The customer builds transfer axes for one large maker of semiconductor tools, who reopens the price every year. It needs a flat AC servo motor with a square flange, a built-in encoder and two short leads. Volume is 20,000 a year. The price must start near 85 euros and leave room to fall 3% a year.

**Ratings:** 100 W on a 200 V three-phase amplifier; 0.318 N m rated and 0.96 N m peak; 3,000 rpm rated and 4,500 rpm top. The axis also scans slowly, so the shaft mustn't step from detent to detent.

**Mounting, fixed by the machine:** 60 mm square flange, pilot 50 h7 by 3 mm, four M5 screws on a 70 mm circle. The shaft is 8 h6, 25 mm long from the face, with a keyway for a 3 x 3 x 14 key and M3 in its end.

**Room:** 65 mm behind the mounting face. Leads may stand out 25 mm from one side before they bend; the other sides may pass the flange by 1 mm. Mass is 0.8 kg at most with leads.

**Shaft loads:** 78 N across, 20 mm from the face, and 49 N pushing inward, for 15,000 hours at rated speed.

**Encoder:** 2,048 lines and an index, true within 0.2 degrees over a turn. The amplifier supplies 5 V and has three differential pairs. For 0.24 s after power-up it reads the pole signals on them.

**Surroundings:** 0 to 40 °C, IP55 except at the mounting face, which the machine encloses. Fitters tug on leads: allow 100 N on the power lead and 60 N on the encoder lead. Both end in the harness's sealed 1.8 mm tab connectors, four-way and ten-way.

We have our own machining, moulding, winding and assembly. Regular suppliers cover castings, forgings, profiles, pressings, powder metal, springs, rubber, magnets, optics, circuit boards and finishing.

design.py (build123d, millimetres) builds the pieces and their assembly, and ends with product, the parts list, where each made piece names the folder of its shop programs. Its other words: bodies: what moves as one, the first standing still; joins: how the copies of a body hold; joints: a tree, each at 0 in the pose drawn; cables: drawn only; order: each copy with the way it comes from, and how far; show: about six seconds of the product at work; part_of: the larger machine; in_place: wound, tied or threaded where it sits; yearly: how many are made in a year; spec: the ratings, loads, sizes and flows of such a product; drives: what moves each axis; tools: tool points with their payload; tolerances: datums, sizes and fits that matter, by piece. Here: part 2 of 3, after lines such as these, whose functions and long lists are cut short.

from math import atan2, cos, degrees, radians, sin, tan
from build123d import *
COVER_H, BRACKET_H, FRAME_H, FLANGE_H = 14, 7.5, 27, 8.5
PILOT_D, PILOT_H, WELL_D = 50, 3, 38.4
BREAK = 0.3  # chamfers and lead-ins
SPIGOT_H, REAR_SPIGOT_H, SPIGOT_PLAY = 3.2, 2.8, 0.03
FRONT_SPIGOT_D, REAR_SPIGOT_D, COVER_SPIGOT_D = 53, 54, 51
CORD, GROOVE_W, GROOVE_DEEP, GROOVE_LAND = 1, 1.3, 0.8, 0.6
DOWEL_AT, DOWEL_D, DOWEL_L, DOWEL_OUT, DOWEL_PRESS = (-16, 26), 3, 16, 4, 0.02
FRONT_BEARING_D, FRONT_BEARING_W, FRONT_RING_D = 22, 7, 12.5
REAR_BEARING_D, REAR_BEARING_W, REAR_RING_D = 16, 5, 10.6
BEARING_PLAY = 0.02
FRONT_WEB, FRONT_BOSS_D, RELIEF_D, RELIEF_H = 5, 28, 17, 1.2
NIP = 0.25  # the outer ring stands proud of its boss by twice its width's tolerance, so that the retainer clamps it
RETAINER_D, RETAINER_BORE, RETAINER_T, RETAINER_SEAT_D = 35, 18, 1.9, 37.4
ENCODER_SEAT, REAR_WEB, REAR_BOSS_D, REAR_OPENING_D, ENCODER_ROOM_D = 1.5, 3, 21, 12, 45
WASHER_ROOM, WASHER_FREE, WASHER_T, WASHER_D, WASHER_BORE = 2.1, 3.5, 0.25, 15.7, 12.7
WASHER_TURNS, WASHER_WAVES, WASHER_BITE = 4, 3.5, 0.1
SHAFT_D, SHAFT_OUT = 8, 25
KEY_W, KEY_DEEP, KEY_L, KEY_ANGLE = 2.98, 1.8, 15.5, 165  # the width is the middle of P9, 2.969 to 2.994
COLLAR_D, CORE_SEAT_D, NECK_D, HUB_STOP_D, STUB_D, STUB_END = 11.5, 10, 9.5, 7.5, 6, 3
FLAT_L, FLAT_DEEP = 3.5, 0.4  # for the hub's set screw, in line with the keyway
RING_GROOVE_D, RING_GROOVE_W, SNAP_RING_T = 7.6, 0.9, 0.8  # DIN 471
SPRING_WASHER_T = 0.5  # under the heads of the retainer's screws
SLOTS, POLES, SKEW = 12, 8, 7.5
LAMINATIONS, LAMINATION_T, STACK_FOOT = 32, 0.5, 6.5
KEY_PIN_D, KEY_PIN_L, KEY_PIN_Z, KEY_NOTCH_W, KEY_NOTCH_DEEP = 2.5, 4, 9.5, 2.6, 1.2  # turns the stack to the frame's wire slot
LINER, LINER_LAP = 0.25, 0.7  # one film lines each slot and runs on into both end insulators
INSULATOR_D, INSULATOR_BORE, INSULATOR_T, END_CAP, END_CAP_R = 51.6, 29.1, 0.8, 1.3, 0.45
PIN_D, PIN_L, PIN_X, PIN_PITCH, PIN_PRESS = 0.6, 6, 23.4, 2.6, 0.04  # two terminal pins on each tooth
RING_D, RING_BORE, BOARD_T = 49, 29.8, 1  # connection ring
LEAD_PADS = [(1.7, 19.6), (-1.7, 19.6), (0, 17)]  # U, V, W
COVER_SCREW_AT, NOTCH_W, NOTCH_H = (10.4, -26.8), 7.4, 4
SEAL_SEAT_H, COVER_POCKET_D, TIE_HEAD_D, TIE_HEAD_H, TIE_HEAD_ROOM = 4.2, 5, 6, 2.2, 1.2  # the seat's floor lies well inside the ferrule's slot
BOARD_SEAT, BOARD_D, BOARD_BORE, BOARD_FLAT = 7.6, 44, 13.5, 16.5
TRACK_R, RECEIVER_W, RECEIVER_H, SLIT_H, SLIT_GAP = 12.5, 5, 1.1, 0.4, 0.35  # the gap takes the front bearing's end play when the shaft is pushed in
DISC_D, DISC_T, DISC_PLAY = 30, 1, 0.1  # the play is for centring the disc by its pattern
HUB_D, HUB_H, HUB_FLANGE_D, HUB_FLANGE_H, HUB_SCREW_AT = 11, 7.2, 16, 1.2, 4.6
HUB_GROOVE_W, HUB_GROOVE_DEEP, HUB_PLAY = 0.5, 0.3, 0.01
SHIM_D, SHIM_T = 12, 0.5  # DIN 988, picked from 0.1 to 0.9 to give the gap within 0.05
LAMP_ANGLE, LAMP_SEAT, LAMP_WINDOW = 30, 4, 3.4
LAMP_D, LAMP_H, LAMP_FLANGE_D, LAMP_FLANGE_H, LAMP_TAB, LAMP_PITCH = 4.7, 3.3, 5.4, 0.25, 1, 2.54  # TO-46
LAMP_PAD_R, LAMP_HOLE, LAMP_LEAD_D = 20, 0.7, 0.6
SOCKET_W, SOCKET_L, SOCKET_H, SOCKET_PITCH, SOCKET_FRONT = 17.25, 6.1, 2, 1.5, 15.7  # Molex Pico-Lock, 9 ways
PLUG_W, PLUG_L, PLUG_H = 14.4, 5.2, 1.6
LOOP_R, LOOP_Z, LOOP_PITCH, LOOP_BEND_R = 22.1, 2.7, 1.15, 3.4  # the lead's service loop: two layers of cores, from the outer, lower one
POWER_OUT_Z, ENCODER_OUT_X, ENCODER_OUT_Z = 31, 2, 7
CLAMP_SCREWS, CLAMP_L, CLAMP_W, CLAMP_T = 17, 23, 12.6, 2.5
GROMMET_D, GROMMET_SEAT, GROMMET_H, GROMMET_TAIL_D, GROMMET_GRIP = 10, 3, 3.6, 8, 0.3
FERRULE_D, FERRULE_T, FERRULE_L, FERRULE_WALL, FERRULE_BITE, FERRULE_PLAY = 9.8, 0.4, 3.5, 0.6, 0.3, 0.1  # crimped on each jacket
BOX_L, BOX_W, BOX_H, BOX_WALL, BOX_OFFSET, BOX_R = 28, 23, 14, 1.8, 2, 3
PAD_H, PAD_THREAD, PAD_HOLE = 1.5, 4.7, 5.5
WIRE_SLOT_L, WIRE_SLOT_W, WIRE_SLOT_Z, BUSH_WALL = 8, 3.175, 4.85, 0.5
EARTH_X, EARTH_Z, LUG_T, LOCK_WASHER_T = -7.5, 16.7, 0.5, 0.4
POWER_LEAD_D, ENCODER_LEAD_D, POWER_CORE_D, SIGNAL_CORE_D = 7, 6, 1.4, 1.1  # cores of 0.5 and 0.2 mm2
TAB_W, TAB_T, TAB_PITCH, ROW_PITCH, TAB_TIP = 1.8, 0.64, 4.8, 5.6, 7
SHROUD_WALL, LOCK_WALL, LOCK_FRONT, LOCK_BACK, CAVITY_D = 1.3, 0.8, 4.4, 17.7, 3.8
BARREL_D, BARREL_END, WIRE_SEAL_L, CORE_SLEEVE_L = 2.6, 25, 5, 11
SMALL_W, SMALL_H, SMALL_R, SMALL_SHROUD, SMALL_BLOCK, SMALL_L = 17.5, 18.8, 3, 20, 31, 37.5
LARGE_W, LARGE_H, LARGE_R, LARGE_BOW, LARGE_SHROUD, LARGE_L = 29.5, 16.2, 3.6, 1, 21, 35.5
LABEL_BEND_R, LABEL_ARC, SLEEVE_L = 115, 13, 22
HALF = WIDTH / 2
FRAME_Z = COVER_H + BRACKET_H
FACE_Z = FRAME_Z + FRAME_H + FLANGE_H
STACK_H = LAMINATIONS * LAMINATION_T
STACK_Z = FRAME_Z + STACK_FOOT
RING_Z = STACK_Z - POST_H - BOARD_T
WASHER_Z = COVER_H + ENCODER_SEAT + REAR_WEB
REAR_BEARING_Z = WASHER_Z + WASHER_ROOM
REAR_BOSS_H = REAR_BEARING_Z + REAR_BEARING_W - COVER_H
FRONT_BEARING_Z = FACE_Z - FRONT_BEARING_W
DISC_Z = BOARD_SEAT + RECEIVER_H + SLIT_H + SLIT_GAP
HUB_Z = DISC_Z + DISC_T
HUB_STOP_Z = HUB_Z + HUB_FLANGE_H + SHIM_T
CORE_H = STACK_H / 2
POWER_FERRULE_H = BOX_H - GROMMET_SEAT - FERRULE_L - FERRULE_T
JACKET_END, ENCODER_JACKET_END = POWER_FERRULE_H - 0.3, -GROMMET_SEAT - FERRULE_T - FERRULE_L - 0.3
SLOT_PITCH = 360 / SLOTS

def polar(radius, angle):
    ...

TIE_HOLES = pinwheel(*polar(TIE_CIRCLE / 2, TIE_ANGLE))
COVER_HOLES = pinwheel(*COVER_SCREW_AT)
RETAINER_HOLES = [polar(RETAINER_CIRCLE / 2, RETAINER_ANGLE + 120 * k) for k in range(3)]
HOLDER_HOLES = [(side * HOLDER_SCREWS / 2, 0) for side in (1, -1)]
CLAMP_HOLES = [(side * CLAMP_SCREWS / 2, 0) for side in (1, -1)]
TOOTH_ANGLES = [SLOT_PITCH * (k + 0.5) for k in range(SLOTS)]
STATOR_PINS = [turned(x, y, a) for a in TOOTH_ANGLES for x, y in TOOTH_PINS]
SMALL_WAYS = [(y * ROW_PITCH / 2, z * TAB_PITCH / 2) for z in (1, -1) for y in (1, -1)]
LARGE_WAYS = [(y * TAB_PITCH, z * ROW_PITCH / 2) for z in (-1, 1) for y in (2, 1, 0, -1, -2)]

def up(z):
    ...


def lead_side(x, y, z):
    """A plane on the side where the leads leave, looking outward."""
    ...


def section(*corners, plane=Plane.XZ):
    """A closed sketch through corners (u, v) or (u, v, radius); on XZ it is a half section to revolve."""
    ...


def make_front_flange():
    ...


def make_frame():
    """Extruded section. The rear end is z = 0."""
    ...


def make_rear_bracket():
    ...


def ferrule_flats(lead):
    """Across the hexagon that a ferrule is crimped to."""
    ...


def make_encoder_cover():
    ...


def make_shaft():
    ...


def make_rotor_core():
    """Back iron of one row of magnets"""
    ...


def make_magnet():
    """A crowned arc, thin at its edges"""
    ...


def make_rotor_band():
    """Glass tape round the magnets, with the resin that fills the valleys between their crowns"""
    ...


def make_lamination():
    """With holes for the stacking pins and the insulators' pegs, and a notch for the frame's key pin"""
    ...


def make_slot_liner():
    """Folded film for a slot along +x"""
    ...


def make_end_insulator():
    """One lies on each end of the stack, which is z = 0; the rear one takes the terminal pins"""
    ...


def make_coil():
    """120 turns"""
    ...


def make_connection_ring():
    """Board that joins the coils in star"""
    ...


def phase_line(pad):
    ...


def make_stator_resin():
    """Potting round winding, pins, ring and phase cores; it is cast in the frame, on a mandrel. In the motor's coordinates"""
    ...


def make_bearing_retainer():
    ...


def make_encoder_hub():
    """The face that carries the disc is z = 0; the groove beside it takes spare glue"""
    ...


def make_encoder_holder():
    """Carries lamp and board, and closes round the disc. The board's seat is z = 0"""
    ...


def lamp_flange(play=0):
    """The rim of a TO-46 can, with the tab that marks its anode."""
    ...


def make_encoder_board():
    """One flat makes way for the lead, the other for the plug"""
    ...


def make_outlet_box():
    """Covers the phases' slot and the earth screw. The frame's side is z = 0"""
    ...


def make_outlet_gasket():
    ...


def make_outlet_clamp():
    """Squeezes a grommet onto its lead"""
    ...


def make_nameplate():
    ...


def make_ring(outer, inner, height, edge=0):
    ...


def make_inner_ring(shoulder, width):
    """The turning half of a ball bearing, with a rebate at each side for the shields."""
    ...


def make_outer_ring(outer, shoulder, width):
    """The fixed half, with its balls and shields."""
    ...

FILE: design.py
def make_pan_screw(d, length):
    """ISO 7045"""
    head, high = {2: (4, 1.6), 2.5: (5, 2.1), 3: (5.6, 2.4)}[d]
    with BuildPart() as screw:
        revolve(section((0, -length), (0.38 * d, -length), (d / 2, 0.12 * d - length), (d / 2, 0), (head / 2, 0), (head / 2, high, 0.55 * high), (0, high)), Axis.Z)
        for turn in (0, 90):
            extrude(section((-0.3 * head, high), (-0.1 * head, 0.35 * high), (0.1 * head, 0.35 * high), (0.3 * head, high), plane=Plane.XZ.rotated((0, 0, turn))),
                    0.07 * head, both=True, mode=Mode.SUBTRACT)
    return screw.part


def make_cap_screw():
    """ISO 4762 M3 x 40"""
    with BuildPart() as screw:
        revolve(section((0, -40), (1.15, -40), (1.5, -39.65), (1.5, 0), (2.75, 0), (2.75, 2.7), (2.5, 3), (0, 3)), Axis.Z)
        with BuildSketch(up(3)):
            RegularPolygon(1.25, 6, major_radius=False)
        extrude(amount=-1.6, mode=Mode.SUBTRACT)
    return screw.part


def make_set_screw():
    """ISO 4026 M2.5 x 3"""
    with BuildPart() as screw:
        revolve(section((0, -3), (0.95, -3), (1.25, -2.7), (1.25, 0), (0, 0)), Axis.Z)
        with BuildSketch():
            RegularPolygon(0.65, 6, major_radius=False)
        extrude(amount=-1.2, mode=Mode.SUBTRACT)
    return screw.part


def make_o_ring(bore):
    with BuildPart() as ring:
        Torus((bore + CORD) / 2, CORD / 2)
    return ring.part


def make_snap_ring():
    """DIN 471, 8 x 0.8"""
    bore = RING_GROOVE_D / 2
    with BuildPart() as ring:
        with BuildSketch():
            with Locations((-0.35, 0)):
                Circle(bore + 1.15)
            RectangleRounded(bore + 3, 5.6, 1.3, align=(Align.MIN, Align.CENTER))
            Circle(bore, mode=Mode.SUBTRACT)
            Rectangle(2 * bore, 0.8, align=(Align.MIN, Align.CENTER), mode=Mode.SUBTRACT)
            with Locations((bore + 1.7, 1.6), (bore + 1.7, -1.6)):
                Circle(0.6, mode=Mode.SUBTRACT)
        extrude(amount=SNAP_RING_T)
    return ring.part


def make_wave_washer():
    """Flat wire, coiled crest to crest. It is drawn a little into both seats, and is WASHER_FREE long when free"""
    length = WASHER_ROOM + 2 * WASHER_BITE

    def height(angle):
        trough = max(angle - 180, 0) / 360 * length / WASHER_TURNS
        crest = min((angle + 180) / 360 * length / WASHER_TURNS, length) - WASHER_T - 0.02
        return trough + (crest - trough) * sin(radians(WASHER_WAVES * angle / 2)) ** 2

    edge = lambda d: Edge.make_spline([(*polar(d / 2, a), height(a)) for a in range(0, 360 * WASHER_TURNS + 1, 12)])
    with BuildPart() as washer:
        extrude(Face.make_surface_from_curves(edge(WASHER_BORE), edge(WASHER_D)), WASHER_T, dir=(0, 0, 1))
    return washer.part


def make_spring_washer():
    """M2, captive on its screw, pressed flat"""
    with BuildPart() as washer:
        add(make_ring(4, 2.05, SPRING_WASHER_T))
        Box(2, 0.2, 2, align=(Align.MIN, Align.CENTER, Align.CENTER), mode=Mode.SUBTRACT)
    return washer.part


def make_pin(d, length):
    """ISO 2338, and the terminal pins"""
    with BuildPart() as pin:
        Cylinder(d / 2, length, align=(Align.CENTER, Align.CENTER, Align.MIN))
        chamfer(pin.edges().filter_by(GeomType.CIRCLE), d / 10)
    return pin.part


def make_ferrule(lead):
    """Flanged sleeve, as crimped into the jacket of a lead"""
    with BuildPart() as ferrule:
        Cylinder(FERRULE_D / 2, FERRULE_T, align=(Align.CENTER, Align.CENTER, Align.MIN))
        with BuildSketch(up(FERRULE_T)):
            RegularPolygon(ferrule_flats(lead) / 2, 6, major_radius=False)
        extrude(amount=FERRULE_L)
        Hole(lead / 2 - FERRULE_BITE)
    return ferrule.part


def make_block(length, width, height):
    with BuildPart() as block:
        Box(length, width, height, align=(Align.CENTER, Align.CENTER, Align.MIN))
    return block.part


def make_lamp():
    """Infrared diode in a TO-46 can; its lens looks toward -z, and its leads leave the base"""
    with BuildPart() as lamp:
        revolve(section((0, -0.5), (LAMP_WINDOW / 2 - 0.3, -0.5, 0.4), (LAMP_WINDOW / 2 - 0.2, 0), (LAMP_D / 2, 0), (LAMP_D / 2, LAMP_H), (0, LAMP_H)), Axis.Z)
        with BuildSketch(up(LAMP_H)):
            add(lamp_flange())
        extrude(amount=-LAMP_FLANGE_H)
    return lamp.part


def make_board_socket():
    """Its mouth is y = 0 and looks toward -y"""
    with BuildPart() as socket:
        Box(SOCKET_W, SOCKET_L, SOCKET_H, align=(Align.CENTER, Align.MIN, Align.MIN))
        with Locations((0, 0, (SOCKET_H - PLUG_H) / 2)):
            Box(PLUG_W, PLUG_L - 0.5, PLUG_H, align=(Align.CENTER, Align.MIN, Align.MIN), mode=Mode.SUBTRACT)
        with Locations((PLUG_W / 2, 0, SOCKET_H / 2)):
            Box(1, PLUG_L - 0.5, 0.6, align=(Align.CENTER, Align.MIN, Align.CENTER), mode=Mode.SUBTRACT)
    return socket.part


def make_board_plug():
    """Keyed by a rib on one side"""
    with BuildPart() as plug:
        with Locations((0, -0.5, (SOCKET_H - PLUG_H) / 2)):
            Box(PLUG_W, PLUG_L, PLUG_H, align=(Align.CENTER, Align.MIN, Align.MIN))
        with Locations((PLUG_W / 2, -0.5, SOCKET_H / 2)):
            Box(0.9, PLUG_L, 0.5, align=(Align.CENTER, Align.MIN, Align.CENTER))
    return plug.part


def make_grommet(lead):
    """At its free height and bore, with a tail against kinks"""
    bore = (lead - GROMMET_GRIP) / 2
    with BuildPart() as grommet:
        revolve(section((bore, 0), (GROMMET_D / 2, 0), (GROMMET_D / 2, GROMMET_H), (GROMMET_TAIL_D / 2, GROMMET_H), (GROMMET_TAIL_D / 2, GROMMET_H + 3),
                        (bore + 0.5, GROMMET_H + 7), (bore, GROMMET_H + 7)), Axis.Z)
    return grommet.part


def make_phase_bush():
    """Lines the frame's slot, and is a little larger. The frame's side is z = 0"""
    with BuildPart() as bush:
        with BuildSketch():
            SlotOverall(WIRE_SLOT_L + 0.4, WIRE_SLOT_W + 0.1)
        extrude(amount=REAR_SPIGOT_D / 2 - HALF)
        with BuildSketch():
            RectangleRounded(WIRE_SLOT_L + 2, WIRE_SLOT_W + 0.3, 1)
        extrude(amount=BUSH_WALL)
        with BuildSketch():
            SlotOverall(WIRE_SLOT_L - 2 * BUSH_WALL, WIRE_SLOT_W - 2 * BUSH_WALL)
        extrude(amount=5, both=True, mode=Mode.SUBTRACT)
    return bush.part


def make_lock_washer():
    """DIN 6797 A 3.2, pressed flat"""
    with BuildPart() as washer:
        with BuildSketch():
            Circle(3)
            Circle(1.6, mode=Mode.SUBTRACT)
            with PolarLocations(3, 6):
                Rectangle(1.4, 1.2, mode=Mode.SUBTRACT)
        extrude(amount=LOCK_WASHER_T)
    return washer.part


def make_earth_lug():
    with BuildPart() as lug:
        with BuildSketch():
            Circle(2.9)
            Rectangle(8, 2.6, align=(Align.MAX, Align.CENTER))
            Circle(1.6, mode=Mode.SUBTRACT)
        extrude(amount=LUG_T)
        with BuildSketch(Plane.YZ.offset(-8)):
            with Locations((0, 1.35)):
                Circle(1.2)
                Circle(POWER_CORE_D / 2, mode=Mode.SUBTRACT)
        extrude(amount=4)
    return lug.part


def small_outline(x, inset=0):
    """Across the power connector, x behind its mouth."""
    with BuildSketch(Plane.YZ.offset(x)) as sketch:
        RectangleRounded(SMALL_W - 2 * inset, SMALL_H - 2 * inset, SMALL_R - inset)
    return sketch.sketch


def large_outline(x, inset=0):
    """Across the encoder connector, whose long sides bow out."""
    y, z = LARGE_W / 2 - inset, LARGE_H / 2 - inset
    with BuildSketch(Plane.YZ.offset(x)) as sketch:
        with BuildLine():
            ThreePointArc((-y, z - 0.3), (0, z + LARGE_BOW), (y, z - 0.3))
            Line((y, z - 0.3), (y, 0.3 - z))
            ThreePointArc((y, 0.3 - z), (0, -z - LARGE_BOW), (-y, 0.3 - z))
            Line((-y, 0.3 - z), (-y, z - 0.3))
        make_face()
        fillet(sketch.vertices(), LARGE_R - inset)
    return sketch.sketch


def ribs(x, *rectangles):
    """Rectangles (y, z, width, height) across a connector."""
    with BuildSketch(Plane.YZ.offset(x)) as sketch:
        for y, z, width, height in rectangles:
            with Locations((y, z)):
                Rectangle(width, height)
    return sketch.sketch


def cavities(x, ways, d):
    with BuildSketch(Plane.YZ.offset(x)) as sketch:
        with Locations(*ways):
            Circle(d / 2)
    return sketch.sketch


def barbs(width):
    """Where the lock plate catches in its shroud."""
    return ribs(LOCK_BACK - 4, *[(side * (width / 2 - SHROUD_WALL), 0, 0.8, 3) for side in (1, -1)])


def connector_room(outline, width, ways):
    """The inside of a cap housing: shroud, and for each way a chamber, a neck for the core and the seat of the wire seal."""
    with BuildPart() as room:
        extrude(outline(0, SHROUD_WALL), LOCK_BACK)
        extrude(barbs(width), 1.5)
        extrude(cavities(LOCK_BACK, ways, BARREL_D), BARREL_END - LOCK_BACK)
        extrude(cavities(BARREL_END, ways, POWER_CORE_D + 0.2), 1)
        extrude(cavities(BARREL_END + 1, ways, CAVITY_D), 15)
    return room.part


def make_power_connector():
    """Four-way cap housing. Its mouth is x = 0."""
    y, z = SMALL_W / 2, SMALL_H / 2
    with BuildPart() as housing:
        extrude(small_outline(0), SMALL_SHROUD)
        extrude(small_outline(SMALL_SHROUD, 0.6), SMALL_BLOCK - SMALL_SHROUD)
        # hood over the wires
        extrude(section((-y, z - 5.6, 1.5), (2 - y, z - 5.6), (2 - y, z - 2.4), (y - 2, z - 2.4), (y - 2, z - 5.6), (y, z - 5.6, 1.5), (y, z, SMALL_R), (-y, z, SMALL_R),
                        plane=Plane.YZ.offset(SMALL_SHROUD)), SMALL_L - SMALL_SHROUD)
        extrude(ribs(0, (1.4, z, 6, 0.5)), SMALL_SHROUD - 0.8, mode=Mode.SUBTRACT)
        # guide ribs, key, and the two ramps that the mate's latch rides over
        extrude(ribs(0.6, (-2.1, z, 1.2, 1.6), (-2.1, -z, 1.2, 2.2)), SMALL_SHROUD - 1.4)
        extrude(ribs(0, (y, 0.6, 3, 2.6)), SMALL_SHROUD - 1)
        extrude(ribs(SMALL_L - 5, (y, z - 4, 3, 2.4)), 5)
        for level in (-3.9, 1.5):
            extrude(section((8.5, 0.5 - y), (8.5, -y), (12.5, -y - 1.8), (14, -y - 1.8), (14, 0.5 - y), plane=up(level)), 2, dir=(0, 0, 1))
        add(connector_room(small_outline, SMALL_W, SMALL_WAYS), mode=Mode.SUBTRACT)
    return housing.part


def make_encoder_connector():
    """Ten-way cap housing. Its mouth is x = 0."""
    y, z = LARGE_W / 2, LARGE_H / 2
    with BuildPart() as housing:
        extrude(large_outline(0), LARGE_SHROUD)
        with BuildSketch(Plane.YZ.offset(LARGE_SHROUD)):
            with Locations((0.6, 0.6)):
                RectangleRounded(LARGE_W - 1.6, LARGE_H - 0.8, 4.5)
        extrude(amount=LARGE_L - LARGE_SHROUD)
        # guide ribs and keys
        extrude(ribs(0, (y, -2.3, 3.2, 1.5), (-y, -2.3, 3.2, 1.5)), LARGE_SHROUD - 2)
        extrude(ribs(1, (-0.6, z + 1, 2, 2.6)), LARGE_SHROUD + 2)
        extrude(ribs(0, (y - 2.2, -z + 0.4, 2.4, 2.6)), 5)
        # guards beside the latch, and its ramp between them
        for side in (1, -1):
            extrude(section((0, 0.5 - z), (0, -z - 4.6), (12, 0.5 - z), plane=Plane.XZ.offset(side * 6.1)), 0.6, both=True)
        extrude(section((8.5, -z), (12.5, -z - 2.8), (14, -z - 2.8), (14, -z), plane=Plane.XZ), 2, both=True)
        # slide for a mounting clip: two hooked rails and a bridge
        for side in (1, -1):
            rail = [(9.6, z - 1.5), (9.6, z + 5.4, 1.2), (5.4, z + 5.4, 0.6), (5.4, z + 3.6), (7.4, z + 3.6), (7.4, z - 1.5)]
            extrude(section(*[(side * c[0] - 1.6, *c[1:]) for c in rail], plane=Plane.YZ.offset(LARGE_SHROUD + 3)), LARGE_L - LARGE_SHROUD - 2, dir=(1, 0, 0))
        extrude(ribs(LARGE_SHROUD + 3, (-1.6, z, 15, 2.6)), LARGE_L - LARGE_SHROUD - 2)
        extrude(ribs(LARGE_L - 2, (-1.6, z + 2.6, 15, 2.8)), 3)
        extrude(ribs(LARGE_L - 2, (-3.6, z + 2.2, 4, 0.8)), 3, mode=Mode.SUBTRACT)
        add(connector_room(large_outline, LARGE_W, LARGE_WAYS), mode=Mode.SUBTRACT)
    return housing.part


def make_lock_plate(outline, width, slots):
    """The cup that lines a connector's shroud and locks its tabs."""
    with BuildPart() as cup:
        extrude(outline(LOCK_FRONT, SHROUD_WALL), LOCK_BACK - LOCK_FRONT)
        extrude(outline(LOCK_FRONT, SHROUD_WALL + LOCK_WALL), LOCK_BACK - LOCK_FRONT - 1.2, mode=Mode.SUBTRACT)
        extrude(barbs(width), 1.5)
        extrude(ribs(LOCK_FRONT, *slots), LOCK_BACK, mode=Mode.SUBTRACT)
    return cup.part


def make_tab():
    """Contact with its crimp barrel, as it lies behind a connector's mouth."""
    with BuildPart() as tab:
        extrude(section((TAB_TIP, -0.5), (TAB_TIP, 0.5), (TAB_TIP + 1, TAB_W / 2), (LOCK_BACK, TAB_W / 2), (LOCK_BACK, -TAB_W / 2), (TAB_TIP + 1, -TAB_W / 2), plane=Plane.XY),
                TAB_T / 2, both=True)
        with BuildSketch(Plane.YZ.offset(LOCK_BACK)):
            Circle(BARREL_D / 2)
        extrude(amount=BARREL_END - LOCK_BACK)
    return tab.part


def make_blind_seal():
    """Closes the spare way"""
    with BuildPart() as seal:
        Cylinder(CAVITY_D / 2, WIRE_SEAL_L, align=(Align.CENTER, Align.CENTER, Align.MIN))
    return seal.part


def make_label():
    """Wrapped round the power lead where it bends gently toward +x."""
    with BuildPart() as label:
        with BuildSketch():
            Circle(POWER_LEAD_D / 2 + 0.3)
            Circle(POWER_LEAD_D / 2, mode=Mode.SUBTRACT)
        revolve(axis=Axis((LABEL_BEND_R, 0, 0), (0, 1, 0)), revolution_arc=LABEL_ARC)
    return label.part


def make_sleeve(lead, length):
    """Shrunk over the end of a lead's jacket, and down onto its cores."""
    r = lead / 2
    with BuildPart() as sleeve:
        revolve(section((r, 0), (r + 0.7, 0), (r + 0.7, length - 3.5), (r - 0.5, length - 1.5), (r - 0.5, length), (r - 1, length), (r - 1, length - 1.7), (r, length - 3.7)), Axis.Z)
    return sleeve.part


# Places

SMALL_PLACE = Location((83.2, -21.1, 12.21), (10.8, 7.6, 16.1))
LARGE_PLACE = Location((84.9, -72.4, 18.61), (24.5, 39.3, 39.9))
POWER_OUTLET = lead_side(0, HALF, POWER_OUT_Z).location
ENCODER_OUTLET = lead_side(ENCODER_OUT_X, HALF + PAD_H, ENCODER_OUT_Z).location
EARTH_PLACE = lead_side(EARTH_X, HALF, FRAME_Z + EARTH_Z).location
INSULATOR_PLACES = [Location((0, 0, STACK_Z + STACK_H)), Location((0, 0, STACK_Z), (0, 180, 0))]
COIL_PLACES = [Location((0, 0, STACK_Z + STACK_H / 2), (0, 0, a)) for a in TOOTH_ANGLES]
CORE_PLACES = [Location((0, 0, STACK_Z + CORE_H), (0, 0, SKEW)) * Rot(180, 0, 0) * Pos(0, 0, -CORE_H), Location((0, 0, STACK_Z))]
MAGNET_PLACES = [Location((0, 0, row * CORE_H), (0, 0, 360 / POLES * k + SKEW * row)) for row in (1, 0) for k in range(POLES)]  # from the foot of the stack
HUB_PLACE = Location((0, 0, HUB_Z), (0, 0, KEY_ANGLE))
BOARD_PLACE = Location((0, 0, BOARD_SEAT), (0, 180, 0))
OPTICS_PLACE = Rot(0, 0, LAMP_ANGLE) * Pos(TRACK_R, 0, BOARD_SEAT)
SOCKET_PLACE = BOARD_PLACE * Pos(0, -SOCKET_FRONT, BOARD_T)
LABEL_PLACE = Plane(origin=(116.6, 35.7, 46.1), x_dir=(-0.72, -0.1, -0.68), z_dir=(0.5, -0.76, -0.42)).location
SLEEVE_PLACE = Plane(origin=(129, 10.7, 29.5), z_dir=(0.16, -0.79, -0.59)).location
ENCODER_LABEL_PLACE = Plane(origin=(118.9, 15, 3.3), z_dir=(0.4, -0.92, 0)).location
ENCODER_SLEEVE_PLACE = Plane(origin=(124, -23.5, 6), z_dir=(-0.55, -0.8, 0.24)).location
SHAFT_TURN = Rot(0, 0, KEY_ANGLE)
GROOVE_MIDDLE = GROOVE_LAND + GROOVE_W / 2
FLIP = Rot(180, 0, 0)

if __name__ == "__main__":
    lamination, insulator, liner, coil, pin = make_lamination(), make_end_insulator(), make_slot_liner(), make_coil(), make_pin(PIN_D, PIN_L)
    core, magnet, spring_washer = make_rotor_core(), make_magnet(), make_spring_washer()
    clamp, tab, wire_seal = make_outlet_clamp(), make_tab(), make_ring(CAVITY_D, POWER_CORE_D, WIRE_SEAL_L)
    core_sleeve = make_ring(POWER_CORE_D, SIGNAL_CORE_D, CORE_SLEEVE_L)
    retainer_screw, tie_screw, cover_screw = make_pan_screw(2, 10), make_cap_screw(), make_pan_screw(3, 16)
    board_screw, box_screw, clamp_screw = make_pan_screw(2, 12), make_pan_screw(2.5, 20), make_pan_screw(2.5, 6)
    small_ways = [SMALL_PLACE * Pos(0, y, z) * Rot(90, 0, 0) for y, z in SMALL_WAYS]
    large_ways = [LARGE_PLACE * Pos(0, y, z) for y, z in LARGE_WAYS]
    assembly = Compound(children=[
        Pos(0, 0, FACE_Z) * make_front_flange(),  # Front flange-1
        Pos(0, 0, FRAME_Z) * make_frame(),  # Frame-1
        Pos(0, 0, COVER_H) * make_rear_bracket(),  # Rear bracket-1
        Location() * make_encoder_cover(),  # Encoder cover-1
        Pos(*DOWEL_AT, COVER_H - DOWEL_OUT) * make_pin(DOWEL_D, DOWEL_L),  # Dowel-1
        *[Pos(x, y, COVER_H + TIE_HEAD_H) * FLIP * tie_screw for x, y in TIE_HOLES],  # Tie screw
        *[Pos(x, y, NOTCH_H) * FLIP * cover_screw for x, y in COVER_HOLES],  # Cover screw
        Pos(0, 0, FRAME_Z + FRAME_H - GROOVE_MIDDLE) * make_o_ring(FRONT_SPIGOT_D - 2 * CORD),  # Front O-ring-1
        Pos(0, 0, FRAME_Z + GROOVE_MIDDLE) * make_o_ring(REAR_SPIGOT_D - 2 * CORD),  # Rear O-ring-1
        Pos(0, 0, COVER_H - GROOVE_MIDDLE) * make_o_ring(COVER_SPIGOT_D - 2 * CORD),  # Cover O-ring-1
        Location(Plane.YZ.offset(HALF)) * Pos(0, FRAME_Z + FRAME_H / 2) * make_nameplate(),  # Nameplate-1
        *[Pos(0, 0, STACK_Z + k * LAMINATION_T) * lamination for k in range(LAMINATIONS)],  # Stator lamination
        lead_side(0, HALF - KEY_PIN_L, FRAME_Z + KEY_PIN_Z).location * make_pin(KEY_PIN_D, KEY_PIN_L),  # Key pin-1
        *[Pos(0, 0, STACK_Z - LINER_LAP) * Rot(0, 0, SLOT_PITCH * k) * liner for k in range(SLOTS)],  # Slot liner
        *[place * insulator for place in INSULATOR_PLACES],  # End insulator
        *[Pos(x, y, STACK_Z - END_CAP - PIN_L) * pin for x, y in STATOR_PINS],  # Terminal pin
        *[place * coil for place in COIL_PLACES],  # Stator coil
        Pos(0, 0, RING_Z) * make_connection_ring(),  # Connection ring-1
        Location() * make_stator_resin(),  # Stator resin-1
        Pos(0, 0, STUB_END) * SHAFT_TURN * make_shaft(),  # Shaft-1
        *[place * core for place in CORE_PLACES],  # Rotor core
        *[Pos(0, 0, STACK_Z) * place * magnet for place in MAGNET_PLACES],  # Rotor magnet
        Pos(0, 0, STACK_Z) * make_rotor_band(),  # Rotor band-1
        Pos(0, 0, FRONT_BEARING_Z) * make_inner_ring(FRONT_RING_D, FRONT_BEARING_W),  # Front bearing inner ring-1
        Pos(0, 0, FRONT_BEARING_Z) * make_outer_ring(FRONT_BEARING_D, FRONT_RING_D, FRONT_BEARING_W),  # Front bearing outer ring-1
        Pos(0, 0, REAR_BEARING_Z) * make_inner_ring(REAR_RING_D, REAR_BEARING_W),  # Rear bearing inner ring-1
        Pos(0, 0, REAR_BEARING_Z) * make_outer_ring(REAR_BEARING_D, REAR_RING_D, REAR_BEARING_W),  # Rear bearing outer ring-1
        Pos(0, 0, FACE_Z) * Rot(0, 0, 90) * make_snap_ring(),  # Snap ring-1
        Pos(0, 0, FRONT_BEARING_Z - RETAINER_T) * make_bearing_retainer(),  # Bearing retainer-1
        *[Pos(x, y, FACE_Z) * spring_washer for x, y in RETAINER_HOLES],  # Spring washer
        *[Pos(x, y, FACE_Z + SPRING_WASHER_T) * Rot(0, 0, 30) * retainer_screw for x, y in RETAINER_HOLES],  # Retainer screw
        Pos(0, 0, WASHER_Z - WASHER_BITE) * make_wave_washer(),  # Wave washer-1
        Pos(0, 0, BOARD_SEAT) * make_encoder_holder(),  # Encoder holder-1
        OPTICS_PLACE * Pos(0, 0, LAMP_SEAT) * make_lamp(),  # Encoder lamp-1

        Pos(0, 0, HUB_STOP_Z - SHIM_T) * make_ring(SHIM_D, STUB_D, SHIM_T),  # Hub shim-1
        HUB_PLACE * make_encoder_hub(),  # Encoder hub-1
        HUB_PLACE * Pos((STUB_D - HUB_PLAY) / 2 - FLAT_DEEP + 3, 0, -HUB_SCREW_AT) * Rot(0, 90, 0) * make_set_screw(),  # Hub set screw-1
        Pos(0, 0, DISC_Z) * make_ring(DISC_D, HUB_D + DISC_PLAY, DISC_T),  # Encoder disc-1
        BOARD_PLACE * make_encoder_board(),  # Encoder board-1
        OPTICS_PLACE * make_block(RECEIVER_W, RECEIVER_W, RECEIVER_H),  # Encoder receiver-1
        OPTICS_PLACE * Pos(0, 0, RECEIVER_H) * make_block(RECEIVER_W - 1, RECEIVER_W - 1, SLIT_H),  # Fixed slit-1
        SOCKET_PLACE * make_board_socket(),  # Board socket-1
        SOCKET_PLACE * make_board_plug(),  # Board plug-1
        *[Pos(x, y, BOARD_SEAT - BOARD_T) * FLIP * board_screw for x, y in HOLDER_HOLES],  # Board screw
        lead_side(0, HALF, FRAME_Z + WIRE_SLOT_Z).location * make_phase_bush(),  # Phase bush-1
        EARTH_PLACE * make_earth_lug(),  # Earth lug-1
        EARTH_PLACE * Pos(0, 0, LUG_T) * make_lock_washer(),  # Earth lock washer-1
        EARTH_PLACE * Pos(0, 0, LUG_T + LOCK_WASHER_T) * make_pan_screw(3, 4),  # Earth screw-1
        POWER_OUTLET * make_outlet_gasket(),  # Outlet gasket-1
        POWER_OUTLET * make_outlet_box(),  # Outlet box-1
        POWER_OUTLET * Pos(0, 0, POWER_FERRULE_H) * make_ferrule(POWER_LEAD_D),  # Power ferrule-1
        POWER_OUTLET * Pos(0, 0, BOX_H - GROMMET_SEAT) * make_grommet(POWER_LEAD_D),  # Power grommet-1
        POWER_OUTLET * Pos(0, 0, BOX_H) * clamp,  # Outlet clamp-1
        *[POWER_OUTLET * Pos(x, y, BOX_H + CLAMP_T) * box_screw for x, y in CLAMP_HOLES],  # Box screw
        ENCODER_OUTLET * Pos(0, 0, -GROMMET_SEAT) * FLIP * make_ferrule(ENCODER_LEAD_D),  # Encoder ferrule-1
        ENCODER_OUTLET * Pos(0, 0, -GROMMET_SEAT) * make_grommet(ENCODER_LEAD_D),  # Encoder grommet-1
        ENCODER_OUTLET * clamp,  # Outlet clamp-2
        *[ENCODER_OUTLET * Pos(x, y, CLAMP_T) * clamp_screw for x, y in CLAMP_HOLES],  # Clamp screw
        SMALL_PLACE * make_power_connector(),  # Power plug-1
        SMALL_PLACE * make_lock_plate(small_outline, SMALL_W, [(y, z, TAB_T, TAB_W) for y, z in SMALL_WAYS]),  # Power plug lock plate-1
        *[way * tab for way in small_ways],  # Power tab
        *[way * Pos(SMALL_BLOCK - WIRE_SEAL_L) * Rot(0, 90, 0) * wire_seal for way in small_ways],  # Power wire seal
        LARGE_PLACE * make_encoder_connector(),  # Encoder plug-1
        LARGE_PLACE * make_lock_plate(large_outline, LARGE_W, [(y, z, TAB_W, TAB_T) for y, z in LARGE_WAYS]),  # Encoder plug lock plate-1
        *[way * tab for way in large_ways[:-1]],  # Signal tab
        *[way * Pos(LARGE_L - WIRE_SEAL_L) * Rot(0, 90, 0) * wire_seal for way in large_ways[:-1]],  # Signal wire seal
        *[way * Pos(BARREL_END) * Rot(0, 90, 0) * core_sleeve for way in large_ways[:-1]],  # Core sleeve
        large_ways[-1] * Pos(LARGE_L - WIRE_SEAL_L) * Rot(0, 90, 0) * make_blind_seal(),  # Blind seal-1
        LABEL_PLACE * make_label(),  # Power lead label-1
        SLEEVE_PLACE * make_sleeve(POWER_LEAD_D, SLEEVE_L),  # Power lead sleeve-1
        ENCODER_LABEL_PLACE * make_ring(ENCODER_LEAD_D + 0.6, ENCODER_LEAD_D, 14),  # Encoder lead label-1
        ENCODER_SLEEVE_PLACE * make_sleeve(ENCODER_LEAD_D, 14),  # Encoder lead sleeve-1
    ])

BLACK, STEEL, TIN = "#1f1f21 paint", "steel", "tin"
WIRE_COLOURS = ["blue", "#9fb7e8", "yellow", "#efe8b0", "green", "#b5e0b0", "red", "black", "grey"]  # A /A B /B Z /Z 5V 0V shield


def copies(name, count, first=1):
    return [f"{name}-{k}" for k in range(first, first + count)]


def made(name, material, finish):
    return {name: {"folder": name.lower().replace(" ", "_"), "material": material, "finish": finish}}


def bought(name, what, finish, material, grams, **more):
    return {name: {"bought": what, "finish": finish, "material": material, "grams": grams, **more}}


def on(place, point, way):
    """A point of a cable and its direction, in a placed piece's coordinates."""
    start = (place * Pos(point)).position
    return [tuple(start), tuple((place * Pos(point) * Pos(way)).position - start)]


def cable(d, colour, *points):
    return {"d": d, "finish": colour, "through": [["stator", *p] if isinstance(p, list) else ["stator", p] for p in points]}


def put(names, way, travel):
    return {"put": [names] if isinstance(names, str) else names, "from": list(way), "travel": travel}


def one_by_one(names, way, travel):
    return [put(name, way, travel) for name in names]


def connector_step(name, tabs, seals):
    return put([f"{name}-1", f"{name} lock plate-1", *tabs, *seals], UP, 30)


def phase_core(pad, colour):
    """From the jacket through the bush, and on in the resin to its pad."""
    way = phase_line(pad)
    return cable(POWER_CORE_D, colour, on(POWER_OUTLET, (-(way @ 0).X, -1.4, JACKET_END), (0, -0.4, -1)), *[[tuple(way @ (k / 4)), tuple(way % (k / 4))] for k in range(5)])


def signal_core(k, colour):
    """From the jacket half way round the cover's floor to the plug: 70 mm, so that the cover comes off and swings aside while the plug is in."""
    lane, layer = k // 2, 1 - k % 2
    radius, z, x = LOOP_R - LOOP_PITCH * lane, LOOP_Z + LOOP_PITCH * layer, SOCKET_PITCH * (k - 4)
    along = lambda r, angle, z, rise=0: [(*polar(r, angle), z), (*polar(1, angle + 90), rise)]
    bend = Vector(x - LOOP_BEND_R, -SOCKET_FRONT - 0.5)
    return cable(SIGNAL_CORE_D, colour, on(ENCODER_OUTLET, (*BUNDLE[k], ENCODER_JACKET_END), BACK), along(LOOP_R - 1.2 - lane / 2, 100, z + 2, -0.3),
                 *[along(radius, angle, z) for angle in (135, 170, 205)], along(bend.length + LOOP_BEND_R, degrees(atan2(bend.Y, bend.X)), z + 0.6, 0.15),
                 on(SOCKET_PLACE, (-x, -0.5, SOCKET_H / 2), (0, 1, 0)))


def lamp_lead(side, colour):
    """Sleeved; out of the can's base, through the bracket's pocket, and down outside the holder."""
    y, base, reach, bend = side * LAMP_PITCH / 2, LAMP_SEAT + LAMP_H, LAMP_PAD_R - TRACK_R, 3 * LAMP_LEAD_D
    way = [((0, y, base), UP), ((0, y, base + 0.4), UP), ((bend, y, base + 0.4 + bend), (1, 0, 0)), ((reach - bend, y, base + 0.4 + bend), (1, 0, 0)),
           ((reach, y, base + 0.4), DOWN), ((reach, y, 0), DOWN)]
    return cable(LAMP_LEAD_D, colour, *[on(OPTICS_PLACE, *point) for point in way])


def spigot_limits(d, face, way, height=SPIGOT_H):
    """g6 on the land, h9 in the O-ring's groove."""
    return [{"at": [(d - SPIGOT_PLAY) / 2, 0, face + way * (height - BREAK - 0.3)], "size": [0, 0.02], "ra": 1.6},
            {"at": [d / 2 - GROOVE_DEEP, 0, face + way * GROOVE_MIDDLE], "size": "h9", "position": 0.05, "ra": 1.6}]


UP, DOWN, OUT, IN = (0, 0, 1), (0, 0, -1), (0, 1, 0), (0, -1, 0)
AHEAD, BACK = UP, DOWN  # along a lead
LAMINATION_COPIES, LINER_COPIES, INSULATOR_COPIES = copies("Stator lamination", LAMINATIONS), copies("Slot liner", SLOTS), copies("End insulator", 2)
COIL_COPIES, PIN_COPIES, MAGNET_COPIES = copies("Stator coil", SLOTS), copies("Terminal pin", 2 * SLOTS), copies("Rotor magnet", 2 * POLES)
LABEL_END = LABEL_PLACE * Pos(LABEL_BEND_R) * Rot(0, LABEL_ARC, 0) * Pos(-LABEL_BEND_R)
CORES = [(-1, -1), (-1, 1), (1, -1), (1, 1)]
BUNDLE = [*[polar(1.45, a) for a in (22.5, -22.5, 67.5, -67.5)], (0, 0), *[polar(1.45, a) for a in (-112.5, 112.5, -157.5, 157.5)]]
POWER_CONNECTOR = "Econoseal J cap connector, 4 ways, 10 A, with lock plate, tabs and wire seals"
ENCODER_CONNECTOR = "Econoseal J cap connector, 10 ways, with lock plate, tabs and wire seals"
BOARD_CONNECTOR = "Molex Pico-Lock 1.5 connector, 9 ways, 2 A, for 0.2 mm2 cores"
# The bearings are bought with radial clearance for the k5 journals and the warm shaft; the front one's class also limits the shaft's end play
FRONT_BEARING = {"bought": "BEARING 608", "radial_clearance": "MC4, 0.008 to 0.013"}
REAR_BEARING = {"bought": "BEARING 688", "radial_clearance": "MC5, 0.013 to 0.020"}

product = {
    "name": "Flat AC servo motor 100 W with optical encoder",
    "yearly": 20000,
    "pieces": {
        **made("Front flange", "aluminium A380", "aluminium"),
        **made("Frame", "aluminium 6063-T6", BLACK),
        **made("Rear bracket", "aluminium A380", BLACK),
        **made("Encoder cover", "aluminium A380", BLACK),
        **made("Shaft", "steel C45", "#6f6b64 steel"),
        **made("Rotor core", "sintered steel", STEEL),
        **made("Stator lamination", "electrical steel M400-50A", STEEL),
        **made("End insulator", "PA6 V0", "#e6dfc8 plastic"),
        **made("Connection ring", "FR4", "green"),
        **made("Bearing retainer", "steel DC01", "zinc steel"),
        **made("Encoder hub", "brass C360", "brass"),
        **made("Encoder holder", "PBT-GF30", "black plastic"),
        **made("Encoder board", "FR4", "green"),
        **made("Outlet box", "PBT-GF30 V0", "black plastic"),
        **made("Outlet clamp", "PBT-GF30 V0", "black plastic"),
        **made("Outlet gasket", "rubber NBR", "black rubber"),
        **made("Nameplate", "PET", "#c9cacc plastic"),
        **bought("Stator coil", "enamelled copper wire 0.28 mm grade 2 class F, 120 turns, 1.7 ohm", "copper", "copper", 3.5),
        **bought("Slot liner", "slot insulation film 0.25 x 17.4, class B, from the reel", "#f1efe6 plastic", "PET", 0.15),  # the inserting machine cuts it off and creases it
        **bought("Terminal pin", "tinned bobbin pin 0.6 x 6, 3 A", TIN, "phosphor bronze", 0.015),
        **bought("Stator resin", "filled epoxy potting resin, class F, 20 kV/mm", "#3a2f2a plastic", "epoxy", 22),
        **bought("Rotor magnet", "NdFeB arc magnet N45SH, nickel plated", "nickel", "NdFeB", 1.22),
        **bought("Rotor band", "epoxy glass banding tape 0.1 mm, class F", "#c9c28f plastic", "epoxy", 1.3),
        "Front bearing inner ring": {**FRONT_BEARING},
        "Front bearing outer ring": {**FRONT_BEARING},
        "Rear bearing inner ring": {**REAR_BEARING},
        "Rear bearing outer ring": {**REAR_BEARING},
        **bought("Snap ring", "retaining ring DIN 471 8 x 0.8", STEEL, "spring steel", 0.2, flexible=True),
        **bought("Wave washer", f"wave spring 15.7 x 12.7 x 0.25, 4 turns, for a 688 bearing, free {WASHER_FREE} mm, 27 N at {WASHER_ROOM} mm", STEEL, "spring steel", 0.5, flexible=True),
        **bought("Spring washer", "spring lock washer M2, captive on its screw", "zinc steel", "spring steel", 0.04),
        **bought("Hub shim", "shim ring DIN 988 6 x 12 x 0.5", STEEL, "spring steel", 0.3),
        "Dowel": {"bought": "ISO2338 3x16"},
        "Key pin": {"bought": "ISO2338 2.5x4"},
        "Front O-ring": {"bought": "ORING 51x1"},
        "Rear O-ring": {"bought": "ORING 52x1"},
        "Cover O-ring": {"bought": "ORING 49x1"},
        # every screw in metal gets a sealing thread lock, except the earth screw, which has its toothed washer
        "Tie screw": {"bought": "ISO4762 M3x40", "finish": "zinc steel"},
        "Cover screw": {"bought": "ISO7045 M3x16"},
        "Earth screw": {"bought": "ISO7045 M3x4"},
        "Box screw": {"bought": "ISO7045 M2.5x20"},
        "Clamp screw": {"bought": "ISO7045 M2.5x6"},
        "Retainer screw": {"bought": "ISO7045 M2x10"},
        "Board screw": {"bought": "ISO7045 M2x12"},
        "Hub set screw": {"bought": "ISO4026 M2.5x3"},
        **bought("Encoder disc", "chromed glass code disc, 2048 lines, index, and U, V, W tracks for 8 poles", "clear", "glass", 1.5),
        **bought("Fixed slit", "chromed glass reticle for a 2048 line disc, aligned on the receiver by its maker", "clear", "glass", 0.02),
        **bought("Encoder lamp", "infrared point-source LED 850 nm 20 mA, TO-46 with collimating lens", "gold", "steel", 0.3),
        **bought("Encoder receiver", "phased-array encoder receiver, outputs A, B, Z, U, V, W and lamp control, 5 V", "black plastic", "epoxy", 0.1),
        **bought("Board socket", BOARD_CONNECTOR, "#e8e0c8 plastic", "PA6", 0.3),
        **bought("Board plug", BOARD_CONNECTOR, "white plastic", "PBT-GF30", 0.3),
        **bought("Earth lug", "crimp ring terminal M3, 0.5 mm2", TIN, "copper", 0.3),
        **bought("Earth lock washer", "toothed lock washer DIN 6797 A 3.2", "zinc steel", "spring steel", 0.05),
        **bought("Phase bush", "oval cable bush for an 8 mm slot", "black rubber", "rubber NBR", 0.05),
        **bought("Power ferrule", "flanged crimp ferrule for 7 mm cable", TIN, "brass C260", 0.6),
        **bought("Encoder ferrule", "flanged crimp ferrule for 6 mm cable", TIN, "brass C260", 0.6),
        **bought("Power grommet", "sealing grommet with bend relief for 7 mm cable", "black rubber", "rubber NBR", 0.4),
        **bought("Encoder grommet", "sealing grommet with bend relief for 6 mm cable", "black rubber", "rubber NBR", 0.5),
        **bought("Power plug", POWER_CONNECTOR, "#1d1c1b plastic", "PBT-GF30", 7),
        **bought("Power plug lock plate", POWER_CONNECTOR, "#c4bd2c plastic", "PBT-GF30", 1.3),
        **bought("Power tab", POWER_CONNECTOR, TIN, "brass C260", 0.4),
        **bought("Power wire seal", POWER_CONNECTOR, "black rubber", "rubber NBR", 0.06),
        **bought("Encoder plug", ENCODER_CONNECTOR, "#2b2a2a plastic", "PBT-GF30", 11.5),
        **bought("Encoder plug lock plate", ENCODER_CONNECTOR, "#c4bd2c plastic", "PBT-GF30", 1.9),
        **bought("Signal tab", ENCODER_CONNECTOR, TIN, "brass C260", 0.4),
        **bought("Signal wire seal", ENCODER_CONNECTOR, "black rubber", "rubber NBR", 0.06),
        **bought("Blind seal", ENCODER_CONNECTOR, "black rubber", "rubber NBR", 0.07),
        **bought("Core sleeve", "adhesive-lined heat-shrink sleeve 1.6 mm", "black plastic", "LDPE", 0.01),  # brings a 0.2 mm2 core up to the wire seal's size
        **bought("Power lead label", "wrap-round cable label", "#a5a394 plastic", "PVC", 0.25),
        **bought("Encoder lead label", "wrap-round cable label, short", "#a5a394 plastic", "PVC", 0.1),
        **bought("Power lead sleeve", "heat-shrink sleeve 9.5 mm", "black plastic", "LDPE", 0.4),
        **bought("Encoder lead sleeve", "heat-shrink sleeve 8 mm", "black plastic", "LDPE", 0.2),
    },
    "bodies": {
        "stator": ["Front flange-1"],
        "rotor": ["Shaft-1", *copies("Rotor core", 2), *MAGNET_COPIES, "Rotor band-1", "Front bearing inner ring-1", "Rear bearing inner ring-1", "Snap ring-1", "Hub shim-1",
                  "Encoder hub-1", "Hub set screw-1", "Encoder disc-1"],
    },
    "joins": [
        *[[a, b, "glue"] for a, b in zip(LAMINATION_COPIES, LAMINATION_COPIES[1:])],  # bonding varnish on the strip
        *[[name, "Frame-1", "press"] for name in LAMINATION_COPIES],  # the frame is shrunk on
        ["Key pin-1", "Frame-1", "press"],
        ["Dowel-1", "Rear bracket-1", "press"],
        *[[coil, name, "tie"] for coil in COIL_COPIES for name in INSULATOR_COPIES],  # wound round them
        *[[name, INSULATOR_COPIES[1], "press"] for name in PIN_COPIES],
        *[[name, COIL_COPIES[k // 2], "solder"] for k, name in enumerate(PIN_COPIES)],
        *[[name, "Connection ring-1", "solder"] for name in PIN_COPIES],
        *[[name, "Stator resin-1", "glue"] for name in ("Frame-1", *LINER_COPIES, *COIL_COPIES, "Connection ring-1")],
        *[[name, "Shaft-1", "press"] for name in copies("Rotor core", 2)],
        *[[name, f"Rotor core-{1 + k // POLES}", "glue"] for k, name in enumerate(MAGNET_COPIES)],
        *[["Rotor band-1", name, "glue"] for name in MAGNET_COPIES],  # wound on wet, under tension, and cured
        ["Front bearing inner ring-1", "Shaft-1", "press"],  # with retaining compound for 150 C, so that the shaft stays against its collar when it is pushed in
        ["Rear bearing inner ring-1", "Shaft-1", "press"],
        ["Snap ring-1", "Shaft-1", "snap"],
        ["Encoder disc-1", "Encoder hub-1", "glue"],
        ["Encoder lamp-1", "Encoder holder-1", "glue"],  # its two leads are soldered into the board
        ["Encoder receiver-1", "Encoder board-1", "solder"],
        ["Fixed slit-1", "Encoder receiver-1", "glue"],
        ["Board socket-1", "Encoder board-1", "solder"],
        ["Nameplate-1", "Frame-1", "glue"],
        ["Phase bush-1", "Frame-1", "press"],
        *[[name, "Encoder plug-1", "press"] for name in (*copies("Signal wire seal", 9), "Blind seal-1")],
    ],
    "joints": [{"name": "shaft", "type": "hinge", "on": "stator", "moves": "rotor", "at": [0, 0, FACE_Z], "axis": UP}],
    "drives": [{"joint": "shaft", "by": ["Stator coil-1", "Rotor core-1"], "rated": 0.318, "peak": 0.96, "speed": 4500 * 6, "brake": False}],
    "tools": [{"on": "Shaft-1", "at": [0, 0, FACE_Z + SHAFT_OUT], "payload_kg": 5}],  # the 49 N that the shaft bears along its axis
    # Motor rail: three phases from the amplifier, 200 V, 0.89 A rated and 2.8 A peak, on 0.5 mm2 cores (red U, white V, blue W) from the
    #   power plug to the connection ring and its twelve coils in star. The green core earths the frame. The slot liners and the resin are the
    #   insulation to earth; each stator is tested at 1500 V.
    # Encoder rail: 5 V, 0.15 A from the amplifier, through the encoder plug and its lead (0.2 mm2 cores) to the board's socket; the board feeds lamp
    #   and receiver, and sends three RS-422 pairs back. For 0.24 s after each power-up they carry the pole signals U, V and W, and then A, B and Z,
    #   as a wire-saving encoder's do: the amplifier knows the rotor's sector before it moves. The shield ends on the board's screw pad.
    # There is no brake or fan. Stop button, contactor and overload protection belong to the amplifier.
    "cables": [
        cable(POWER_LEAD_D, "#222222 rubber", on(POWER_OUTLET, (0, 0, JACKET_END), AHEAD), on(POWER_OUTLET, (0, 0, BOX_H + 5), AHEAD), (3.6, 62.1, 32.6), (12.9, 71.8, 37.7),
              (23.7, 75.9, 44.6), (35, 77, 51.5), (52, 75, 56.5), (68.5, 69.2, 57.3), (85, 62, 56.6), (100.3, 52.1, 53.6), (110, 43.3, 49.6),
              on(LABEL_PLACE, (0, 0, 0), AHEAD), on(LABEL_END, (0, 0, 0), AHEAD), on(SLEEVE_PLACE, (0, 0, 0), AHEAD), on(SLEEVE_PLACE, (0, 0, SLEEVE_L - 4), AHEAD)),
        cable(ENCODER_LEAD_D, "#262626 rubber", on(ENCODER_OUTLET, (0, 0, ENCODER_JACKET_END), AHEAD), on(ENCODER_OUTLET, (0, 0, 10), AHEAD), (8, 65, 4.5), (26.2, 82.9, 3), (51, 83.2, 3),
              (63.8, 78.1, 3), (75.8, 70.3, 3), (87, 60.9, 3), (97.3, 50.2, 3), (106.6, 38.4, 3), (114, 25.7, 3.1),
              on(ENCODER_LABEL_PLACE, (0, 0, 0), AHEAD), on(ENCODER_LABEL_PLACE, (0, 0, 14), AHEAD), (127.8, -11, 3.8),
              on(ENCODER_SLEEVE_PLACE, (0, 0, 0), AHEAD), on(ENCODER_SLEEVE_PLACE, (0, 0, 10), AHEAD)),
        # phases and earth inside the outlet box; earth has slack
        *[phase_core(pad, colour) for pad, colour in zip(LEAD_PADS, ("red", "white", "blue"))],
        cable(POWER_CORE_D, "green", on(POWER_OUTLET, (-0.8, 1, JACKET_END), (-0.4, -0.1, -1)), on(POWER_OUTLET, (-5, 2.4, 3.8), (-1, 1.3, -0.4)),
              on(POWER_OUTLET, (-3.5, 7.2, 2.1), (1, 0.3, -0.5)), on(EARTH_PLACE, (-8, 0, 1.35), (1, 0, 0))),
        # the same four cores from the sleeve to the power plug
        *[cable(POWER_CORE_D, colour, on(SLEEVE_PLACE, (0.85 * u, 0.85 * v, SLEEVE_L - 4), AHEAD), on(SLEEVE_PLACE, (0.85 * u, 0.85 * v, SLEEVE_L), AHEAD),
                on(SMALL_PLACE, (SMALL_L + 7, 0.4 * y - 2.4, 0.6 * z + 3), (-1, 0.05, -0.4)), on(SMALL_PLACE, (SMALL_BLOCK, y, z), (-1, 0, 0)), on(SMALL_PLACE, (BARREL_END, y, z), (-1, 0, 0)))
          for (u, v), (y, z), colour in zip(CORES, SMALL_WAYS, ("red", "#4fae4a", "white", "#1f47b5"))],
        # three pairs, supply and shield at both ends of the encoder lead
        *[signal_core(k, colour) for k, colour in enumerate(WIRE_COLOURS)],
        *[cable(SIGNAL_CORE_D, colour, on(ENCODER_SLEEVE_PLACE, (u, v, 10), AHEAD), on(ENCODER_SLEEVE_PLACE, (u, v, 14), AHEAD),
                on(LARGE_PLACE, (BARREL_END + CORE_SLEEVE_L, y, z), (-1, 0, 0)), on(LARGE_PLACE, (BARREL_END, y, z), (-1, 0, 0)))
          for (u, v), (y, z), colour in zip(BUNDLE, LARGE_WAYS, WIRE_COLOURS)],
        # the lamp's two leads
        lamp_lead(1, "black"), lamp_lead(-1, "red"),
    ],
    "order": [
        # the laminations are stacked on two pins; each coil's ends are wrapped on its terminal pins and dipped in solder
        {"group": "wound core", "steps": [
            {"put": LAMINATION_COPIES[:1]}, *one_by_one(LAMINATION_COPIES[1:], UP, 5),
            put(LINER_COPIES, UP, 20), put(INSULATOR_COPIES[0], UP, 10), put(INSULATOR_COPIES[1], DOWN, 10), put(PIN_COPIES, DOWN, 5),
            {"put": COIL_COPIES, "in_place": "wound"}]},
        # the frame is heated to 180 C, and the stack slides in along the key pin. Once it is cold, the phases come through the bush and out at the rear end;
        # they are soldered to the ring there, and drawn back as it goes onto its pins. The resin is cast under vacuum
        {"group": "stator", "steps": [
            {"put": ["Frame-1"]}, put("Key pin-1", OUT, 5), put("@wound core", DOWN, 30), put("Phase bush-1", OUT, 5), put("Connection ring-1", DOWN, 5),
            {"put": ["Stator resin-1"], "in_place": "poured"}]},
        # the press's tool takes the shaft by its keyway and the cores by their holes, so that the poles lie at a fixed angle to the hub's flat
        {"group": "rotor", "steps": [
            {"put": ["Shaft-1"]}, *one_by_one(copies("Rotor core", 2), DOWN, 45),
            *[put(name, (*polar(1, 360 / POLES * k + SKEW * (k < POLES)), 0), 10) for k, name in enumerate(MAGNET_COPIES)],
            {"put": ["Rotor band-1"], "in_place": "wound"},
            put("Bearing retainer-1", UP, 40), put(["Front bearing inner ring-1", "Front bearing outer ring-1"], UP, 35), put("Snap ring-1", UP, 30),
            put(["Rear bearing inner ring-1", "Rear bearing outer ring-1"], DOWN, 25)]},
        {"group": "bracket", "steps": [
            {"put": ["Rear bracket-1"]}, put("Dowel-1", DOWN, 15), put("Rear O-ring-1", UP, 5), put("Cover O-ring-1", DOWN, 5), put("Wave washer-1", UP, 10)]},
        {"group": "light", "steps": [{"put": ["Encoder holder-1"]}, put("Encoder lamp-1", UP, 10)]},
        # the hub is screwed to a mandrel like the shaft's stub; a camera centres the disc's tracks to 0.005 and turns its index to the flat, and the glue is cured by light
        {"group": "disc", "steps": [{"put": ["Encoder hub-1"]}, put("Encoder disc-1", DOWN, 10)]},
        # the receiver is placed to the peg holes; its phased array keeps A and B in quadrature up to 0.2 off the track
        {"group": "board", "steps": [{"put": ["Encoder board-1"]}, put("Board socket-1", DOWN, 5), put("Encoder receiver-1", UP, 5), put("Fixed slit-1", UP, 5)]},
        # clamp, grommet, box and gasket wait on the power lead, whose ferrule is crimped on before the cores are soldered
        {"group": "outlet", "steps": [{"put": ["Outlet box-1"]}, put("Power ferrule-1", IN, 12)]},
        {"put": ["Front flange-1"]},
        put("Front O-ring-1", DOWN, 5),
        put("@rotor", DOWN, 40),
        put(copies("Spring washer", 3), UP, 5), put(copies("Retainer screw", 3), UP, 12),
        put("@stator", DOWN, 50),
        put("@bracket", DOWN, 25),
        put(copies("Tie screw", 4), DOWN, 45),
        put("Earth lug-1", OUT, 5), put("Earth lock washer-1", OUT, 5), put("Earth screw-1", OUT, 6),
        put("Outlet gasket-1", OUT, 5), put("@outlet", OUT, 10), put("Power grommet-1", OUT, 10), put("Outlet clamp-1", OUT, 10), put(copies("Box screw", 2), OUT, 25),
        put("@light", DOWN, 20),
        # the shim is picked by two gaugings: from the board's seat to the disc's face, with the hub home on a trial shim, and from the board's face to the top of its slit.
        # The hub is pushed home and its screw tightened on the flat before the board goes on
        put("Hub shim-1", DOWN, 15), put("@disc", DOWN, 15), put("Hub set screw-1", (*polar(1, KEY_ANGLE), 0), 5),
        put("@board", DOWN, 10), put(copies("Board screw", 2), DOWN, 15),
        # the encoder lead is clamped in the cover first, and its contacts are latched in the plug from inside; the plug goes in with the cover lying beside the motor
        {"group": "cover", "steps": [
            {"put": ["Encoder cover-1"]}, put("Encoder ferrule-1", OUT, 10), put("Encoder grommet-1", OUT, 10), put("Outlet clamp-2", OUT, 10), put(copies("Clamp screw", 2), OUT, 10)]},
        put("Board plug-1", IN, 6), put("@cover", DOWN, 15), put(copies("Cover screw", 4), DOWN, 20),
        put("Nameplate-1", (1, 0, 0), 5),
        {"put": ["Power lead label-1", "Encoder lead label-1"], "in_place": "wound"},
        # the sleeves slide on wide and are shrunk in place; each connector is built up wire by wire
        put("Power lead sleeve-1", on(SLEEVE_PLACE, (0, 0, 0), AHEAD)[1], 15), put("Encoder lead sleeve-1", on(ENCODER_SLEEVE_PLACE, (0, 0, 0), AHEAD)[1], 15),
        connector_step("Power plug", copies("Power tab", 4), copies("Power wire seal", 4)),
        connector_step("Encoder plug", copies("Signal tab", 9), [*copies("Signal wire seal", 9), "Blind seal-1"]),
        put(copies("Core sleeve", 9), on(LARGE_PLACE, (0, 0, 0), (1, 0, 0))[1], 12),
    ],
    "show": [{"move": {"shaft": 90}, "seconds": 0.8}, {"move": {"shaft": -90}, "seconds": 1}, {"move": {"shaft": 1080}, "seconds": 3, "steady": True},
             {"move": {"shaft": 720}, "seconds": 1.2}],
    "part_of": "servo axis of a machine, with its amplifier",
    # Pilot 50 h7, output end 8 h6, keyway 3 P9, journals 8 k5, bearing seats 22 H7 and 16 H7, spigots g6 in H7 (JS6 at the stator's seat, which keeps its grip at 100 C).
    # The four lengths that set the wave spring's room are held to 0.05.
    "tolerances": {
        "Front flange": {"general": "ISO 2768-mK", "datums": [[HALF - 2, 10, -FLANGE_H], spigot_limits(FRONT_SPIGOT_D, -FLANGE_H, -1)[0]["at"]], "features": [
            *spigot_limits(FRONT_SPIGOT_D, -FLANGE_H, -1),
            {"at": [PILOT_D / 2, 0, PILOT_H / 2], "size": "h7", "position": 0.04, "ra": 1.6},
            {"at": [(FRONT_BEARING_D + BEARING_PLAY) / 2, 0, -FRONT_BEARING_W / 2], "size": [-BEARING_PLAY, 0], "position": 0.02, "ra": 0.8},
            *[{"at": [x, 0, z], "place": 0.05} for x, z in ((HALF - 2, 0), (RELIEF_D / 2 + 1, 0), (FRONT_BOSS_D / 2 - 1, NIP - FRONT_BEARING_W))]]},
        "Rear bracket": {"general": "ISO 2768-mK", "datums": [[HALF - 2, 10, BRACKET_H], spigot_limits(REAR_SPIGOT_D, BRACKET_H, 1, REAR_SPIGOT_H)[0]["at"]], "features": [
            *spigot_limits(REAR_SPIGOT_D, BRACKET_H, 1, REAR_SPIGOT_H), *spigot_limits(COVER_SPIGOT_D, 0, -1),
            {"at": [(REAR_BEARING_D + BEARING_PLAY) / 2, 0, REAR_BOSS_H - REAR_BEARING_W / 2], "size": [-BEARING_PLAY, 0], "position": 0.02, "ra": 0.8},
            {"at": [REAR_OPENING_D / 2, 0, ENCODER_SEAT + REAR_WEB / 2], "size": "H7", "position": 0.02},
            *[{"at": [x, 0, z], "place": 0.05} for x, z in ((REAR_OPENING_D / 2 + 1, ENCODER_SEAT + REAR_WEB), (-TRACK_R, ENCODER_SEAT))]]},
        "Frame": {"general": "ISO 2768-mK", "datums": [[HALF - 1.5, 0, 0], [REAR_SPIGOT_D / 2, 0, STACK_FOOT + CORE_H]], "features": [
            {"at": [REAR_SPIGOT_D / 2, 0, STACK_FOOT + CORE_H], "size": "JS6", "ra": 1.6},
            {"at": [FRONT_SPIGOT_D / 2, 0, FRAME_H - GROOVE_MIDDLE], "size": "H7", "position": 0.02, "ra": 1.6},
            {"at": [HALF - 1.5, 0, FRAME_H], "place": 0.05}]},
        "Encoder cover": {"general": "ISO 2768-mK", "features": [{"at": [COVER_SPIGOT_D / 2, 0, COVER_H - GROOVE_MIDDLE], "size": "H7", "ra": 1.6}]},
